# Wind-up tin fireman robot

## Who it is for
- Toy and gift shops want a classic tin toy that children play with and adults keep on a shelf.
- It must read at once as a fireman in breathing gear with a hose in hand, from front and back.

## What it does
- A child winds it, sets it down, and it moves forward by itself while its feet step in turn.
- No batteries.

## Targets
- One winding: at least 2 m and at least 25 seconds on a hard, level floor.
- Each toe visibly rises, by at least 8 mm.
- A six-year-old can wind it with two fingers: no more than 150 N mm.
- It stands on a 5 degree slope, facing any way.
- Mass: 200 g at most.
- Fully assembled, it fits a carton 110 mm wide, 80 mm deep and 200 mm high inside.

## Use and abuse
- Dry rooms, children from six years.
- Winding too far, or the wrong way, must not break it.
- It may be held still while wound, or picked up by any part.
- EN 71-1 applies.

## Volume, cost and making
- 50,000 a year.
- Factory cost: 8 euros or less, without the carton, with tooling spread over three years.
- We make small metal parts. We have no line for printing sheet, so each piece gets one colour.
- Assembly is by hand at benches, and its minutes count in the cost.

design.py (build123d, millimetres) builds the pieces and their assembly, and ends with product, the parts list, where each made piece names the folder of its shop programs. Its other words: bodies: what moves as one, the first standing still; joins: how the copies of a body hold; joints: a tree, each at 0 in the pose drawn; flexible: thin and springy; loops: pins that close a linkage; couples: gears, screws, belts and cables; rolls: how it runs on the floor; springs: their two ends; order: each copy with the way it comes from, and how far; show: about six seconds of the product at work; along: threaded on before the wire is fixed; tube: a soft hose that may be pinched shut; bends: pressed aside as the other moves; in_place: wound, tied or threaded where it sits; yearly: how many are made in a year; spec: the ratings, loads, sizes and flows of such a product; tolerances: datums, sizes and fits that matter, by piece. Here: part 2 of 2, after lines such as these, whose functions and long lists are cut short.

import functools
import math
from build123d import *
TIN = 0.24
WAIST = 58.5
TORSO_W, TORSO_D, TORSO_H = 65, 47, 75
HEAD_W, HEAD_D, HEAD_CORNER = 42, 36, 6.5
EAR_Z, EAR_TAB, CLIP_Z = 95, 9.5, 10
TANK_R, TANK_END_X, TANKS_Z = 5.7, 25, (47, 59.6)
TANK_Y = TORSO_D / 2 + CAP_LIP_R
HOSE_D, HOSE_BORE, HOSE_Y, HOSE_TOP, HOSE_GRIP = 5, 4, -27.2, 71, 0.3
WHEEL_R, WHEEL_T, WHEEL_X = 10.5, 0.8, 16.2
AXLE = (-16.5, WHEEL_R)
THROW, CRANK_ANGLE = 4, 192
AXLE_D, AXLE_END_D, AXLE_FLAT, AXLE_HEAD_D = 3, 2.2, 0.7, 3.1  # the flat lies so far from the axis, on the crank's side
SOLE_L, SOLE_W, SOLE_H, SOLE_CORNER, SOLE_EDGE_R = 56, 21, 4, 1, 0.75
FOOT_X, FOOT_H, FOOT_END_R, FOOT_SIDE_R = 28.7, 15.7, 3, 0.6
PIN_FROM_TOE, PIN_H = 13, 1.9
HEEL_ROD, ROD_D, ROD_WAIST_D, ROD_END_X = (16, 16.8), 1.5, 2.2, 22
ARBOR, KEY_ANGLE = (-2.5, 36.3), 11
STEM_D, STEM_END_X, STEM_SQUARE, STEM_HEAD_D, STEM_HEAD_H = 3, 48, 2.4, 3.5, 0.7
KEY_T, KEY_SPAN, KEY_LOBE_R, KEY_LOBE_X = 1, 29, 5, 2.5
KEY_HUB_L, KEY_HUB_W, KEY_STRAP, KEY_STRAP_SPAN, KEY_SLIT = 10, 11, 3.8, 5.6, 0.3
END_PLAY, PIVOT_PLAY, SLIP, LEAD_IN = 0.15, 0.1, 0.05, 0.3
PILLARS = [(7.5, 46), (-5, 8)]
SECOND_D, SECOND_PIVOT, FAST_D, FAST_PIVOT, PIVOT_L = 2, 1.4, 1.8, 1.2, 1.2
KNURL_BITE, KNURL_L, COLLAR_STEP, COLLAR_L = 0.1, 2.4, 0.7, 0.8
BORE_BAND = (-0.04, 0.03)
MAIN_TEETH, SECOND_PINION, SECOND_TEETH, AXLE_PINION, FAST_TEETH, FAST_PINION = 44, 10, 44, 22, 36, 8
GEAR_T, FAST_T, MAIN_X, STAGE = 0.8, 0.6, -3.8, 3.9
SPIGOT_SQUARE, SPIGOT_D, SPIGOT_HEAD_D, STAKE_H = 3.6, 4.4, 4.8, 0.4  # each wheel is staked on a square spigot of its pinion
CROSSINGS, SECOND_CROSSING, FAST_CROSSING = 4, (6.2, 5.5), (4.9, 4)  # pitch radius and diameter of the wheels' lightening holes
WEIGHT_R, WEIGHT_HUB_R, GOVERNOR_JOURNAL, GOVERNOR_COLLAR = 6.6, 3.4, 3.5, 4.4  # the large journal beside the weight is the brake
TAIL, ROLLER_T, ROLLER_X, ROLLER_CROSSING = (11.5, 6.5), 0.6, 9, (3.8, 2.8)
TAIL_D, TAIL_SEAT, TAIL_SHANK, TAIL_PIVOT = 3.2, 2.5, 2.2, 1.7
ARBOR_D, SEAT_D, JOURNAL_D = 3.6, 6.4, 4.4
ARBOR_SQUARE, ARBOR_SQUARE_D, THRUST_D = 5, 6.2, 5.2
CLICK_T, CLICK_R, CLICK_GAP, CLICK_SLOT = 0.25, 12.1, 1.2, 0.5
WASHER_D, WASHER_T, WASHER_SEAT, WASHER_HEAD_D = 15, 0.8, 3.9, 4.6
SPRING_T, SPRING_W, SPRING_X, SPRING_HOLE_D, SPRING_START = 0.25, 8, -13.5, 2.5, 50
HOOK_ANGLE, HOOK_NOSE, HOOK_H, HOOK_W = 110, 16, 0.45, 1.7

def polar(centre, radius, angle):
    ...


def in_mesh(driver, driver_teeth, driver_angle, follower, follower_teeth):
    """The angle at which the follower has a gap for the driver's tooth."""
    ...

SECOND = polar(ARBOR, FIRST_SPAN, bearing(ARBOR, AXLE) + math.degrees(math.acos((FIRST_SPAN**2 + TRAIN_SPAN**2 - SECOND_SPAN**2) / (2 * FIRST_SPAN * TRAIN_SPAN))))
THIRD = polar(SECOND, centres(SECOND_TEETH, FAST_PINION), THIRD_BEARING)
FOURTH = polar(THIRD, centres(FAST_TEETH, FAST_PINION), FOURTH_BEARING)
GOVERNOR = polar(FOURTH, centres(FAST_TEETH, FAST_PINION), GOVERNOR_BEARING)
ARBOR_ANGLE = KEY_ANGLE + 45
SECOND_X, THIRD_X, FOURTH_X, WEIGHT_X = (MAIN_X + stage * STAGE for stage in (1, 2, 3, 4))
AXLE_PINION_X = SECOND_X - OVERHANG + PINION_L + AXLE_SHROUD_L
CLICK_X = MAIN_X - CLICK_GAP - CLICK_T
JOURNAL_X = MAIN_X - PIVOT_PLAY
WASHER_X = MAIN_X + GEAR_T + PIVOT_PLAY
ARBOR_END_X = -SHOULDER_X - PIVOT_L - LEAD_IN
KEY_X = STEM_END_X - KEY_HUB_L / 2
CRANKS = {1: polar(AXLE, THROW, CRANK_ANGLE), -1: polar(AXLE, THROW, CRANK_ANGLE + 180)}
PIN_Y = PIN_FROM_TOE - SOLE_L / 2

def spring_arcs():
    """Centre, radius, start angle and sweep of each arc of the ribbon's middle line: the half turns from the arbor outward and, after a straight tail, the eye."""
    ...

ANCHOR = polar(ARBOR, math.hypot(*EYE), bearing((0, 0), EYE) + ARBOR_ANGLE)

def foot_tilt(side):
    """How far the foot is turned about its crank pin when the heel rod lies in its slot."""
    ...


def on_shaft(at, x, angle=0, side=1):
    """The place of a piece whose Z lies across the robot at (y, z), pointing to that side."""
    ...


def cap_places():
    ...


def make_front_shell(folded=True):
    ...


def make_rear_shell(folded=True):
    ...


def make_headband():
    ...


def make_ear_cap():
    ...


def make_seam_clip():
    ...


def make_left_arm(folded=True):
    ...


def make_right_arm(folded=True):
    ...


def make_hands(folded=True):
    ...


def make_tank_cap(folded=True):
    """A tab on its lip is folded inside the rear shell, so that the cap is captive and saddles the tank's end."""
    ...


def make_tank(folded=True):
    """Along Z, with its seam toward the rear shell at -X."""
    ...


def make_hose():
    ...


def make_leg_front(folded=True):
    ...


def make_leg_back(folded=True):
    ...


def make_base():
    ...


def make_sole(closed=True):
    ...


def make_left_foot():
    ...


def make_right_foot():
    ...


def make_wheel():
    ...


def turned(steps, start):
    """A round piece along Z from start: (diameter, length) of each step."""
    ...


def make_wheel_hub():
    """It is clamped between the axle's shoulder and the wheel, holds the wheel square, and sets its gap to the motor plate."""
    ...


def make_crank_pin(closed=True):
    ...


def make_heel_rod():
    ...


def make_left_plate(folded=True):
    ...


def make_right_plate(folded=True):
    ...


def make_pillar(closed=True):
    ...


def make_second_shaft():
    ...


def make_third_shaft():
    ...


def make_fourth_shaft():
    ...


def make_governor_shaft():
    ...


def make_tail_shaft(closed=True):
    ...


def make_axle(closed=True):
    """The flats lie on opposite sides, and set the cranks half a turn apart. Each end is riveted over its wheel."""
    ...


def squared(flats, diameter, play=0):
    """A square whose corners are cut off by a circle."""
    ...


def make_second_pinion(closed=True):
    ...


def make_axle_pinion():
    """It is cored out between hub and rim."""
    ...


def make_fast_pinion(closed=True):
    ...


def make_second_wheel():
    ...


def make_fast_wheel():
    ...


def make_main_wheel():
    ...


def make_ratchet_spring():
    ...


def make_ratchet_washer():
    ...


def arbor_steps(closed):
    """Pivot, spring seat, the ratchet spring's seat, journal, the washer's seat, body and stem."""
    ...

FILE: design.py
def arbor_hook():
    """A tooth that is staked up from the seat. Its square nose winds the ribbon; its back and flanks slope, so that the ribbon goes on over it, and slips if the key is turned the wrong way."""
    seat, nose = SEAT_D / 2, HOOK_ANGLE - HOOK_NOSE
    with BuildPart() as hook:
        with BuildSketch(Plane.XZ):
            Polygon((seat - 1, -HOOK_W / 2), (seat, -HOOK_W / 2), (seat + HOOK_H, -HOOK_W / 4), (seat + HOOK_H, HOOK_W / 4), (seat, HOOK_W / 2), (seat - 1, HOOK_W / 2), align=None)
        revolve(axis=Axis.Z, revolution_arc=180)
        with BuildSketch():
            Polygon((0, 0), polar((0, 0), seat + HOOK_H + 0.05, nose), polar((0, 0), seat - 0.1, HOOK_ANGLE + HOOK_NOSE), align=None)
        extrude(amount=HOOK_W, both=True, mode=Mode.INTERSECT)
    return hook.part


def make_arbor(closed=True):
    with BuildPart() as arbor:
        add(turned(arbor_steps(closed), ARBOR_END_X))
        chamfer([*arbor.edges().group_by(Axis.Z)[0], arbor.edges().group_by(Axis.Z)[1].sort_by(SortBy.LENGTH)[-1]], LEAD_IN)
        if not closed:
            chamfer(arbor.edges().sort_by(Axis.Z)[-1], LEAD_IN)
        square = CLICK_T if closed else JOURNAL_X - CLICK_X
        with BuildSketch(Plane.XY.offset(CLICK_X)):
            Circle(SEAT_D)
        extrude(amount=square, mode=Mode.SUBTRACT)
        with BuildSketch(Plane.XY.offset(CLICK_X)):
            add(squared(ARBOR_SQUARE, ARBOR_SQUARE_D))
        extrude(amount=square)
        with BuildSketch(Plane.XY.offset(STEM_END_X - KEY_HUB_L)):
            Circle(STEM_D)
            Rectangle(STEM_SQUARE, STEM_SQUARE, mode=Mode.SUBTRACT)
        extrude(amount=2 * KEY_HUB_L, mode=Mode.SUBTRACT)
        if closed:  # the heads that hold ratchet spring, washer and key
            add(turned([(ARBOR_SQUARE_D, STAKE_H)], CLICK_X + CLICK_T))
            add(turned([(WASHER_HEAD_D, STAKE_H)], WASHER_X + WASHER_T))
            add(turned([(STEM_HEAD_D, STEM_HEAD_H)], STEM_END_X))
            fillet(arbor.edges().sort_by(Axis.Z)[-1], STEM_HEAD_H - 0.2)
            with Locations((0, 0, SPRING_X + SPRING_W / 2)):
                add(arbor_hook())
    return arbor.part


def make_mainspring():
    arcs = spring_arcs()
    with BuildPart() as spring:
        with BuildSketch():
            with BuildLine():
                for half in (SPRING_T / 2, -SPRING_T / 2):
                    *_, coil, eye = [CenterArc(centre, radius + half * math.copysign(1, sweep), start, sweep) for centre, radius, start, sweep in arcs]
                    Line(coil @ 1, eye @ 0)
                for (centre, radius, start, sweep), end in ((arcs[0], 0), (arcs[-1], 1)):
                    Line(*(polar(centre, radius + half, start + end * sweep) for half in (SPRING_T / 2, -SPRING_T / 2)))
            make_face()
        extrude(amount=SPRING_W, dir=(0, 0, 1))
        with BuildSketch(Plane(origin=(0, 0, SPRING_W / 2), z_dir=(*polar((0, 0), 1, HOOK_ANGLE), 0))):
            Circle(SPRING_HOLE_D / 2)
        extrude(amount=SEAT_D / 2 + SPRING_T + 0.02, mode=Mode.SUBTRACT)
    return spring.part


def make_governor_weight():
    with BuildPart() as weight:
        with BuildSketch() as outline:
            Circle(WEIGHT_R)
            split(bisect_by=Plane.YZ)
            Circle(WEIGHT_HUB_R)
            fillet(outline.vertices().filter_by(lambda v: abs(v.X) < 0.01), 0.8)
            add(squared(SPIGOT_SQUARE, SPIGOT_D, SLIP), mode=Mode.SUBTRACT)
        extrude(amount=FAST_T)
    return weight.part


def make_tail_roller():
    with BuildPart() as roller:
        Cylinder(TAIL[1], ROLLER_T)
        Hole((TAIL_SEAT + SLIP) / 2)
        with PolarLocations(ROLLER_CROSSING[0], CROSSINGS):
            Hole(ROLLER_CROSSING[1] / 2)
    return roller.part


def key_strap(up):
    """The section of a strap that lies on two faces of the stem's square."""
    apex = (STEM_SQUARE + SLIP + KEY_T) / math.sqrt(2)
    with BuildSketch() as section:
        with BuildLine():
            FilletPolyline((-KEY_SPAN, 0), (-apex, 0), (0, up * apex), (apex, 0), (KEY_SPAN, 0), radius=KEY_T)
        trace(line_width=KEY_T)
    return section.sketch


def make_key():
    """X lies along the stem, and the wings along Y."""
    with BuildPart() as key:
        with BuildSketch(Plane.YZ):
            add(key_strap(1))
        extrude(amount=KEY_HUB_L, both=True)
        with BuildSketch():
            Rectangle(KEY_STRAP + 2 * KEY_SLIT, KEY_STRAP_SPAN)
        extrude(amount=STEM_D, both=True, mode=Mode.SUBTRACT)
        with BuildSketch(Plane.YZ):
            add(key_strap(-1))
        extrude(amount=KEY_STRAP / 2, both=True)
        with BuildSketch() as outline:
            Rectangle(KEY_HUB_L, KEY_HUB_W)
            with Locations(*((KEY_LOBE_X, side * (KEY_SPAN / 2 - KEY_LOBE_R)) for side in (1, -1))):
                Circle(KEY_LOBE_R)
            fillet(outline.vertices().filter_by(lambda v: abs(v.Y) < KEY_HUB_W / 2 + 0.1 and abs(v.Y) > 1), 1)
        extrude(amount=STEM_D, both=True, mode=Mode.INTERSECT)
    return key.part


def foot_place(side):
    return Location((side * FOOT_X, *CRANKS[side])) * Rot(foot_tilt(side), 0, 0) * Location((0, -PIN_Y, -PIN_H))


if __name__ == "__main__":
    floor, waist = Location(), Location((0, 0, WAIST))
    second_angle = in_mesh(ARBOR, MAIN_TEETH, ARBOR_ANGLE, SECOND, SECOND_PINION)
    axle_angle = in_mesh(SECOND, SECOND_TEETH, second_angle, AXLE, AXLE_PINION)
    third_angle = in_mesh(SECOND, SECOND_TEETH, second_angle, THIRD, FAST_PINION)
    fourth_angle = in_mesh(THIRD, FAST_TEETH, third_angle, FOURTH, FAST_PINION)
    governor_angle = in_mesh(FOURTH, FAST_TEETH, fourth_angle, GOVERNOR, FAST_PINION)
    governor_angle = (governor_angle + 112.5) % (360 / FAST_PINION) - 112.5  # the weight hangs down
    crank_angle = {1: CRANK_ANGLE, -1: CRANK_ANGLE + 180}
    sides = (1, -1)
    assembly = Compound(children=[
        waist * make_front_shell(),  # Front shell-1
        waist * make_rear_shell(),  # Rear shell-1
        waist * make_headband(),  # Headband-1
        *[waist * on_shaft((0, EAR_Z), s * (HEAD_W / 2 + TIN), side=s) * make_ear_cap() for s in sides],  # Ear cap
        *[waist * on_shaft((0, CLIP_Z), s * TORSO_W / 2, side=s) * make_seam_clip() for s in sides],  # Seam clip
        waist * make_left_arm(),  # Left arm-1
        waist * make_right_arm(),  # Right arm-1
        waist * make_hands(),  # Hands-1
        *[waist * on_shaft((TANK_Y, z), 0) * make_tank() for z in TANKS_Z],  # Tank
        *[waist * place * make_tank_cap() for place in cap_places()],  # Tank cap
        waist * make_hose(),  # Hose-1
        floor * make_leg_front(),  # Leg front-1
        floor * make_leg_back(),  # Leg back-1
        floor * make_base(),  # Base-1
        floor * make_left_plate(),  # Left plate-1
        floor * make_right_plate(),  # Right plate-1
        *[on_shaft(at, 0) * make_pillar() for at in (ANCHOR, *PILLARS)],  # Pillar
        on_shaft(HEEL_ROD, 0) * make_heel_rod(),  # Heel rod-1
        on_shaft(ARBOR, 0, ARBOR_ANGLE) * make_arbor(),  # Arbor-1
        Location((KEY_X, *ARBOR), (KEY_ANGLE, 0, 0)) * make_key(),  # Key-1
        on_shaft(ARBOR, SPRING_X, ARBOR_ANGLE) * make_mainspring(),  # Mainspring-1
        on_shaft(ARBOR, CLICK_X, ARBOR_ANGLE) * make_ratchet_spring(),  # Ratchet spring-1
        on_shaft(ARBOR, WASHER_X, ARBOR_ANGLE) * make_ratchet_washer(),  # Ratchet washer-1
        on_shaft(ARBOR, MAIN_X, ARBOR_ANGLE) * make_main_wheel(),  # Main wheel-1
        on_shaft(SECOND, 0) * make_second_shaft(),  # Second shaft-1
        on_shaft(SECOND, SECOND_X, second_angle) * make_second_pinion(),  # Second pinion-1
        on_shaft(SECOND, SECOND_X, second_angle) * make_second_wheel(),  # Second wheel-1
        on_shaft(THIRD, 0) * make_third_shaft(),  # Third shaft-1
        on_shaft(THIRD, THIRD_X, third_angle) * make_fast_pinion(),  # Fast pinion-1
        on_shaft(THIRD, THIRD_X, third_angle) * make_fast_wheel(),  # Fast wheel-1
        on_shaft(FOURTH, 0) * make_fourth_shaft(),  # Fourth shaft-1
        on_shaft(FOURTH, FOURTH_X, fourth_angle) * make_fast_pinion(),  # Fast pinion-2
        on_shaft(FOURTH, FOURTH_X, fourth_angle) * make_fast_wheel(),  # Fast wheel-2
        on_shaft(GOVERNOR, 0) * make_governor_shaft(),  # Governor shaft-1
        on_shaft(GOVERNOR, WEIGHT_X, governor_angle) * make_fast_pinion(),  # Fast pinion-3
        on_shaft(GOVERNOR, WEIGHT_X, governor_angle) * make_governor_weight(),  # Governor weight-1
        on_shaft(TAIL, 0) * make_tail_shaft(),  # Tail shaft-1
        *[on_shaft(TAIL, s * ROLLER_X) * make_tail_roller() for s in sides],  # Tail roller
        on_shaft(AXLE, 0, CRANK_ANGLE) * make_axle(),  # Axle-1
        on_shaft(AXLE, AXLE_PINION_X, axle_angle) * make_axle_pinion(),  # Axle pinion-1
        *[on_shaft(AXLE, s * WHEEL_X, side=s) * make_wheel_hub() for s in sides],  # Wheel hub
        *[on_shaft(AXLE, s * WHEEL_X, crank_angle[s], s) * make_wheel() for s in sides],  # Wheel
        *[on_shaft(CRANKS[s], s * WHEEL_X, side=s) * make_crank_pin() for s in sides],  # Crank pin
        foot_place(1) * make_left_foot(),  # Left foot-1
        foot_place(-1) * make_right_foot(),  # Right foot-1
        *[foot_place(s) * make_sole() for s in sides],  # Sole
    ])


def made(name, material, finish, **more):
    return name, {"folder": name.lower().replace(" ", "_"), "material": material, "finish": finish, **more}


def xyz(x, at):
    return [x, *at]


def hinge(name, on, moves, at, x=0, **more):
    return {"name": name, "type": "hinge", "on": on, "moves": moves, "at": xyz(x, at), "axis": [1, 0, 0], **more}


def put(copy, way=None, travel=None):
    return {"put": [copy], **({"from": way, "travel": travel} if way else {})}


SHEET, WIRE = "steel DC01", "cold-heading steel C10C"
RED, YELLOW, STEEL = "#c8141e paint", "#e0bb14 paint", "steel"
LEG_RED = "#b01226 paint"
LEFT, RIGHT, FRONT, BACK, UP, DOWN = [1, 0, 0], [-1, 0, 0], [0, -1, 0], [0, 1, 0], [0, 0, 1], [0, 0, -1]

# The only supply is the mainspring: there are no cables, boards, sensors or controlled drives, and the toy stops when it runs down or is held.
# Five clockwise turns of the key take the spring from 4 to about 86 N mm. Its coils are then solid on the arbor's seat, which is the stop: 1200 MPa at most, against 1440 at which it would set.
# The ratchet clicks eight times a turn. The wheels turn 8.8 times for each turn of the key, and the governor 490 times.
# The weight's 0.8 g mm press its large journal on the plate with 0.5 N at full wind, a third of the toy's weight, and that friction holds the key to 16 rpm: 2.6 m in about 35 seconds.
WINDING = 5 * 360
GEARING = MAIN_TEETH / SECOND_PINION * SECOND_TEETH / AXLE_PINION
TRAIN = {
    "governor": ["Governor shaft-1", "Fast pinion-3", "Governor weight-1"],
    "fourth shaft": ["Fourth shaft-1", "Fast pinion-2", "Fast wheel-2"],
    "third shaft": ["Third shaft-1", "Fast pinion-1", "Fast wheel-1"],
    "second shaft": ["Second shaft-1", "Second pinion-1", "Second wheel-1"],
}

product = {
    "name": "Wind-up tin fireman robot toy",
    "yearly": 50000,
    "pieces": dict([
        made("Front shell", SHEET, RED, set=True),
        made("Rear shell", SHEET, RED, set=True),
        made("Headband", SHEET, "black paint", flexible=True),  # its ends are spread to pass the seam tabs
        made("Ear cap", SHEET, RED),
        made("Seam clip", SHEET, "#2f6f9f paint"),  # a flat, slotted plate under the folded waist tabs; it does not spring
        made("Left arm", SHEET, RED, set=True),
        made("Right arm", SHEET, RED, set=True),
        made("Hands", SHEET, "#b9b7b0 paint", set=True),
        made("Tank", SHEET, "#b9b7b0 paint", set=True),
        made("Tank cap", SHEET, YELLOW, set=True),
        ("Hose", {"bought": "soft PVC hose 4 x 5", "material": "PVC", "finish": "#f5b43c plastic", "flexible": True, "tube": HOSE_D, "grams": 1.7}),
        made("Leg front", SHEET, LEG_RED, set=True),
        made("Leg back", SHEET, LEG_RED, set=True),
        made("Base", SHEET, LEG_RED),
        made("Left plate", SHEET, "blackened steel", set=True),
        made("Right plate", SHEET, "blackened steel", set=True),
        made("Pillar", WIRE, STEEL, set=True),
        made("Heel rod", WIRE, STEEL),
        made("Arbor", WIRE, "#8a7346 steel", set=True),
        made("Key", SHEET, "#b39a6b steel"),
        made("Mainspring", "spring steel", "blackened steel", flexible=True),
        made("Ratchet spring", "spring steel", "blackened steel", flexible=True),
        made("Ratchet washer", SHEET, STEEL),
        made("Main wheel", "steel C45", STEEL),
        made("Second shaft", WIRE, STEEL),
        made("Third shaft", WIRE, STEEL),
        made("Fourth shaft", WIRE, STEEL),
        made("Governor shaft", WIRE, STEEL),
        made("Second pinion", "zinc", "zinc", set=True),
        made("Second wheel", SHEET, STEEL),
        made("Fast pinion", "zinc", "zinc", set=True),
        made("Fast wheel", SHEET, STEEL),
        made("Governor weight", SHEET, STEEL),
        made("Tail shaft", WIRE, STEEL, set=True),
        made("Tail roller", SHEET, STEEL),
        made("Axle", WIRE, STEEL, set=True),
        made("Axle pinion", "zinc", "zinc"),
        made("Wheel hub", "brass C260", "brass"),
        made("Wheel", SHEET, STEEL),
        made("Crank pin", WIRE, STEEL, set=True),
        made("Left foot", SHEET, LEG_RED),
        made("Right foot", SHEET, LEG_RED),
        made("Sole", SHEET, LEG_RED, set=True),
    ]),
    "bodies": {
        "frame": ["Left plate-1"],
        "main wheel": ["Main wheel-1"],
        "arbor": ["Arbor-1", "Key-1", "Ratchet spring-1", "Ratchet washer-1"],
        **TRAIN,
        "tail rollers": ["Tail shaft-1", "Tail roller-1", "Tail roller-2"],
        "wheels": ["Axle-1", "Axle pinion-1", "Wheel hub-1", "Wheel hub-2", "Wheel-1", "Wheel-2", "Crank pin-1", "Crank pin-2"],
        "left foot": ["Left foot-1", "Sole-1"],
        "right foot": ["Right foot-1", "Sole-2"],
    },
    "joins": [
        *([shell, f"Seam clip-{n}", "stake"] for shell in ("Front shell-1", "Rear shell-1") for n in (1, 2)),
        *([shell, f"Ear cap-{n}", "crimp"] for shell in ("Front shell-1", "Rear shell-1") for n in (1, 2)),
        *([piece, "Front shell-1", "stake"] for piece in ("Left arm-1", "Right arm-1", "Hands-1", "Leg front-1")),
        *([f"Tank-{n}", "Rear shell-1", "stake"] for n in (1, 2)),
        ["Leg front-1", "Leg back-1", "stake"],
        ["Leg front-1", "Base-1", "crimp"],
        ["Leg back-1", "Base-1", "crimp"],
        *([plate, wall, "stake"] for plate in ("Left plate-1", "Right plate-1") for wall in ("Leg back-1", "Base-1")),
        *([f"Tank cap-{n}", "Rear shell-1", "stake"] for n in (1, 2, 3, 4)),
        ["Leg front-1", "Rear shell-1", "stake"],
        # The hose, which carries nothing, is squeezed in its holes
        ["Hose-1", "Hands-1", "press"],
        ["Hose-1", "Tank-1", "press"],
        # Clockwork, wheels and feet; only the pinions are pressed, each on a knurl and up to a collar
        *([f"Pillar-{n}", plate, "stake"] for n in (1, 2, 3) for plate in ("Left plate-1", "Right plate-1")),
        *(["Arbor-1", piece, "stake"] for piece in ("Ratchet spring-1", "Ratchet washer-1", "Key-1")),
        *([pinion, wheel, "stake"] for _, pinion, wheel in TRAIN.values()),
        *([pinion, shaft, "press"] for shaft, pinion, _ in TRAIN.values()),
        *(["Tail shaft-1", f"Tail roller-{n}", "stake"] for n in (1, 2)),
        ["Axle pinion-1", "Axle-1", "press"],
        *(["Axle-1", f"Wheel-{n}", "stake"] for n in (1, 2)),
        *([f"Crank pin-{n}", f"Wheel-{n}", "stake"] for n in (1, 2)),
        ["Sole-1", "Left foot-1", "crimp"],
        ["Sole-2", "Right foot-1", "crimp"],
    ],
    "joints": [
        # Both ranges are those of one winding; the ratchet itself turns clockwise without end
        hinge("run", "frame", "main wheel", ARBOR, MAIN_X, range=[0, WINDING], after={"wind": -WINDING}),
        hinge("wind", "main wheel", "arbor", ARBOR, MAIN_X, range=[-WINDING, 0], holds_by=["Ratchet spring-1", "Main wheel-1"]),
        hinge("second shaft", "frame", "second shaft", SECOND),
        hinge("third shaft", "frame", "third shaft", THIRD),
        hinge("fourth shaft", "frame", "fourth shaft", FOURTH),
        hinge("governor", "frame", "governor", GOVERNOR),
        hinge("axle", "frame", "wheels", AXLE),
        hinge("tail rollers", "frame", "tail rollers", TAIL),
        # The box feet rock through 14 degrees under the low hip wings
        hinge("left ankle", "wheels", "left foot", CRANKS[1], FOOT_X),
        hinge("right ankle", "wheels", "right foot", CRANKS[-1], -FOOT_X),
    ],
    "couples": [
        {"follows": "second shaft", "drive": "run", "ratio": -MAIN_TEETH / SECOND_PINION, "between": ["Second pinion-1", "Main wheel-1"]},
        {"follows": "axle", "drive": "second shaft", "ratio": -SECOND_TEETH / AXLE_PINION, "between": ["Axle pinion-1", "Second wheel-1"]},
        {"follows": "third shaft", "drive": "second shaft", "ratio": -SECOND_TEETH / FAST_PINION, "between": ["Fast pinion-1", "Second wheel-1"]},
        {"follows": "fourth shaft", "drive": "third shaft", "ratio": -FAST_TEETH / FAST_PINION, "between": ["Fast pinion-2", "Fast wheel-1"]},
        {"follows": "governor", "drive": "fourth shaft", "ratio": -FAST_TEETH / FAST_PINION, "between": ["Fast pinion-3", "Fast wheel-2"]},
    ],
    "loops": [
        {"between": [foot, "frame"], "type": "slot", "at": xyz(side * (FOOT_X - SOLE_W / 2), HEEL_ROD), "axis": LEFT, "along": xyz(0, polar((0, 0), 1, foot_tilt(side)))}
        for foot, side in (("left foot", 1), ("right foot", -1))
    ],
    "springs": [{"copy": "Mainspring-1", "from": ["frame", xyz(SPRING_X + SPRING_W / 2, ANCHOR)], "to": ["arbor", xyz(SPRING_X + SPRING_W / 2, ARBOR)]}],
    "bends": [["Ratchet spring-1", "Main wheel-1"]],
    "rolls": {"along": FRONT, "wheels": [["axle", "Wheel-1", "Wheel-2"], ["tail rollers", "Tail roller-1", "Tail roller-2"]], "driven_by": "axle"},
    "order": [
        *({"group": f"{name} gear", "steps": [put(pinion), put(wheel, LEFT, 5)]} for name, (_, pinion, wheel) in TRAIN.items()),
        *({"group": name, "steps": [put(shaft), put(f"@{name} gear", RIGHT, 35)]} for name, (shaft, _, _) in TRAIN.items()),
        {"group": "axle", "steps": [put("Axle-1"), put("Axle pinion-1", RIGHT, 25)]},
        {"group": "tail", "steps": [put("Tail shaft-1"), put("Tail roller-1", LEFT, 10), put("Tail roller-2", RIGHT, 10)]},
        {"group": "arbor", "steps": [put("Arbor-1"), *(put(piece, LEFT, 60) for piece in ("Ratchet spring-1", "Main wheel-1", "Ratchet washer-1"))]},
        {"group": "left wheel", "steps": [put("Wheel-1"), put("Crank pin-1", LEFT, 5)]},
        {"group": "right wheel", "steps": [put("Wheel-2"), put("Crank pin-2", RIGHT, 5)]},
        {"group": "left foot", "steps": [put("Sole-1"), put("Left foot-1", [0, *polar((0, 0), 1, 90 + foot_tilt(1))], 10)]},
        {"group": "right foot", "steps": [put("Sole-2"), put("Right foot-1", [0, *polar((0, 0), 1, 90 + foot_tilt(-1))], 10)]},
        {"group": "front", "steps": [put("Front shell-1"), put("Left arm-1", LEFT, 25), put("Right arm-1", RIGHT, 25), put("Hands-1", FRONT, 20)]},
        {"group": "lower tank", "steps": [put("Tank-1"), put("Tank cap-1", LEFT, 6), put("Tank cap-2", RIGHT, 6)]},
        {"group": "upper tank", "steps": [put("Tank-2"), put("Tank cap-3", LEFT, 6), put("Tank cap-4", RIGHT, 6)]},
        {"group": "back", "steps": [put("Rear shell-1"), put("@lower tank", BACK, 10), put("@upper tank", BACK, 10)]},
        {"group": "motor", "steps": [
            put("Left plate-1"),
            {"put": ["Pillar-1", "Pillar-2", "Pillar-3", "Heel rod-1"], "from": RIGHT, "travel": 15},
            *(put(group, RIGHT, 35) for group in ("@governor", "@fourth shaft", "@third shaft", "@axle", "@second shaft")),
            {"put": ["@tail"], "path": [[-2, 0, 0], [0, 0, -15]]},
            put("@arbor", RIGHT, 70),
            put("Mainspring-1", RIGHT, 15),  # slack, it clears shafts and guards; its first coil springs over the hook
            put("Right plate-1", RIGHT, 15),
            put("Leg back-1", BACK, 10),
        ]},
        put("@front"),
        put("@back", BACK, 30),
        put("Seam clip-1", LEFT, 10),
        put("Seam clip-2", RIGHT, 10),
        put("Headband-1", UP, 45),
        put("Ear cap-1", LEFT, 10),
        put("Ear cap-2", RIGHT, 10),
        put("Leg front-1", DOWN, 10),  # while it is still empty, its four tabs are folded and pinched tight through the waist's window
        put("@motor", DOWN, 60),
        put("Base-1", DOWN, 10),  # the tabs of both leg walls and both motor plates are folded under it
        put("Wheel hub-1", LEFT, 10),
        put("Wheel hub-2", RIGHT, 10),
        put("@left wheel", LEFT, 10),
        put("@right wheel", RIGHT, 10),
        put("@left foot", LEFT, 30),  # the crank pin is pinched outside it
        put("@right foot", RIGHT, 30),
        put("Key-1", LEFT, 15),  # the stem's end is spun over it
        {"put": ["Hose-1"], "in_place": "threaded"},
    ],
    "show": [{"move": {"wind": -1080}, "seconds": 2}, {"move": {"run": 180}, "seconds": 4, "steady": True}],
    # Each pinion's bore passes the plain wire, and is always smaller than the knurl
    "tolerances": {
        name: {"features": [{"at": [(wire + SLIP) / 2, 0, -KNURL_L / 2], "size": list(BORE_BAND)}]}
        for name, wire in (("Second pinion", SECOND_D), ("Fast pinion", FAST_D), ("Axle pinion", AXLE_D))
    },
    "spec": {
        "grams": 147,
        "size": [95, 70, 180],
        # 8 N mm is the axle's torque when fully wound; it falls as the spring runs down, to the 0.5 that rolling needs
        "work": [{"drive": "run", "by": "spring", "out": "axle", "travel": WINDING * GEARING, "newtons": 8}],
    },
}
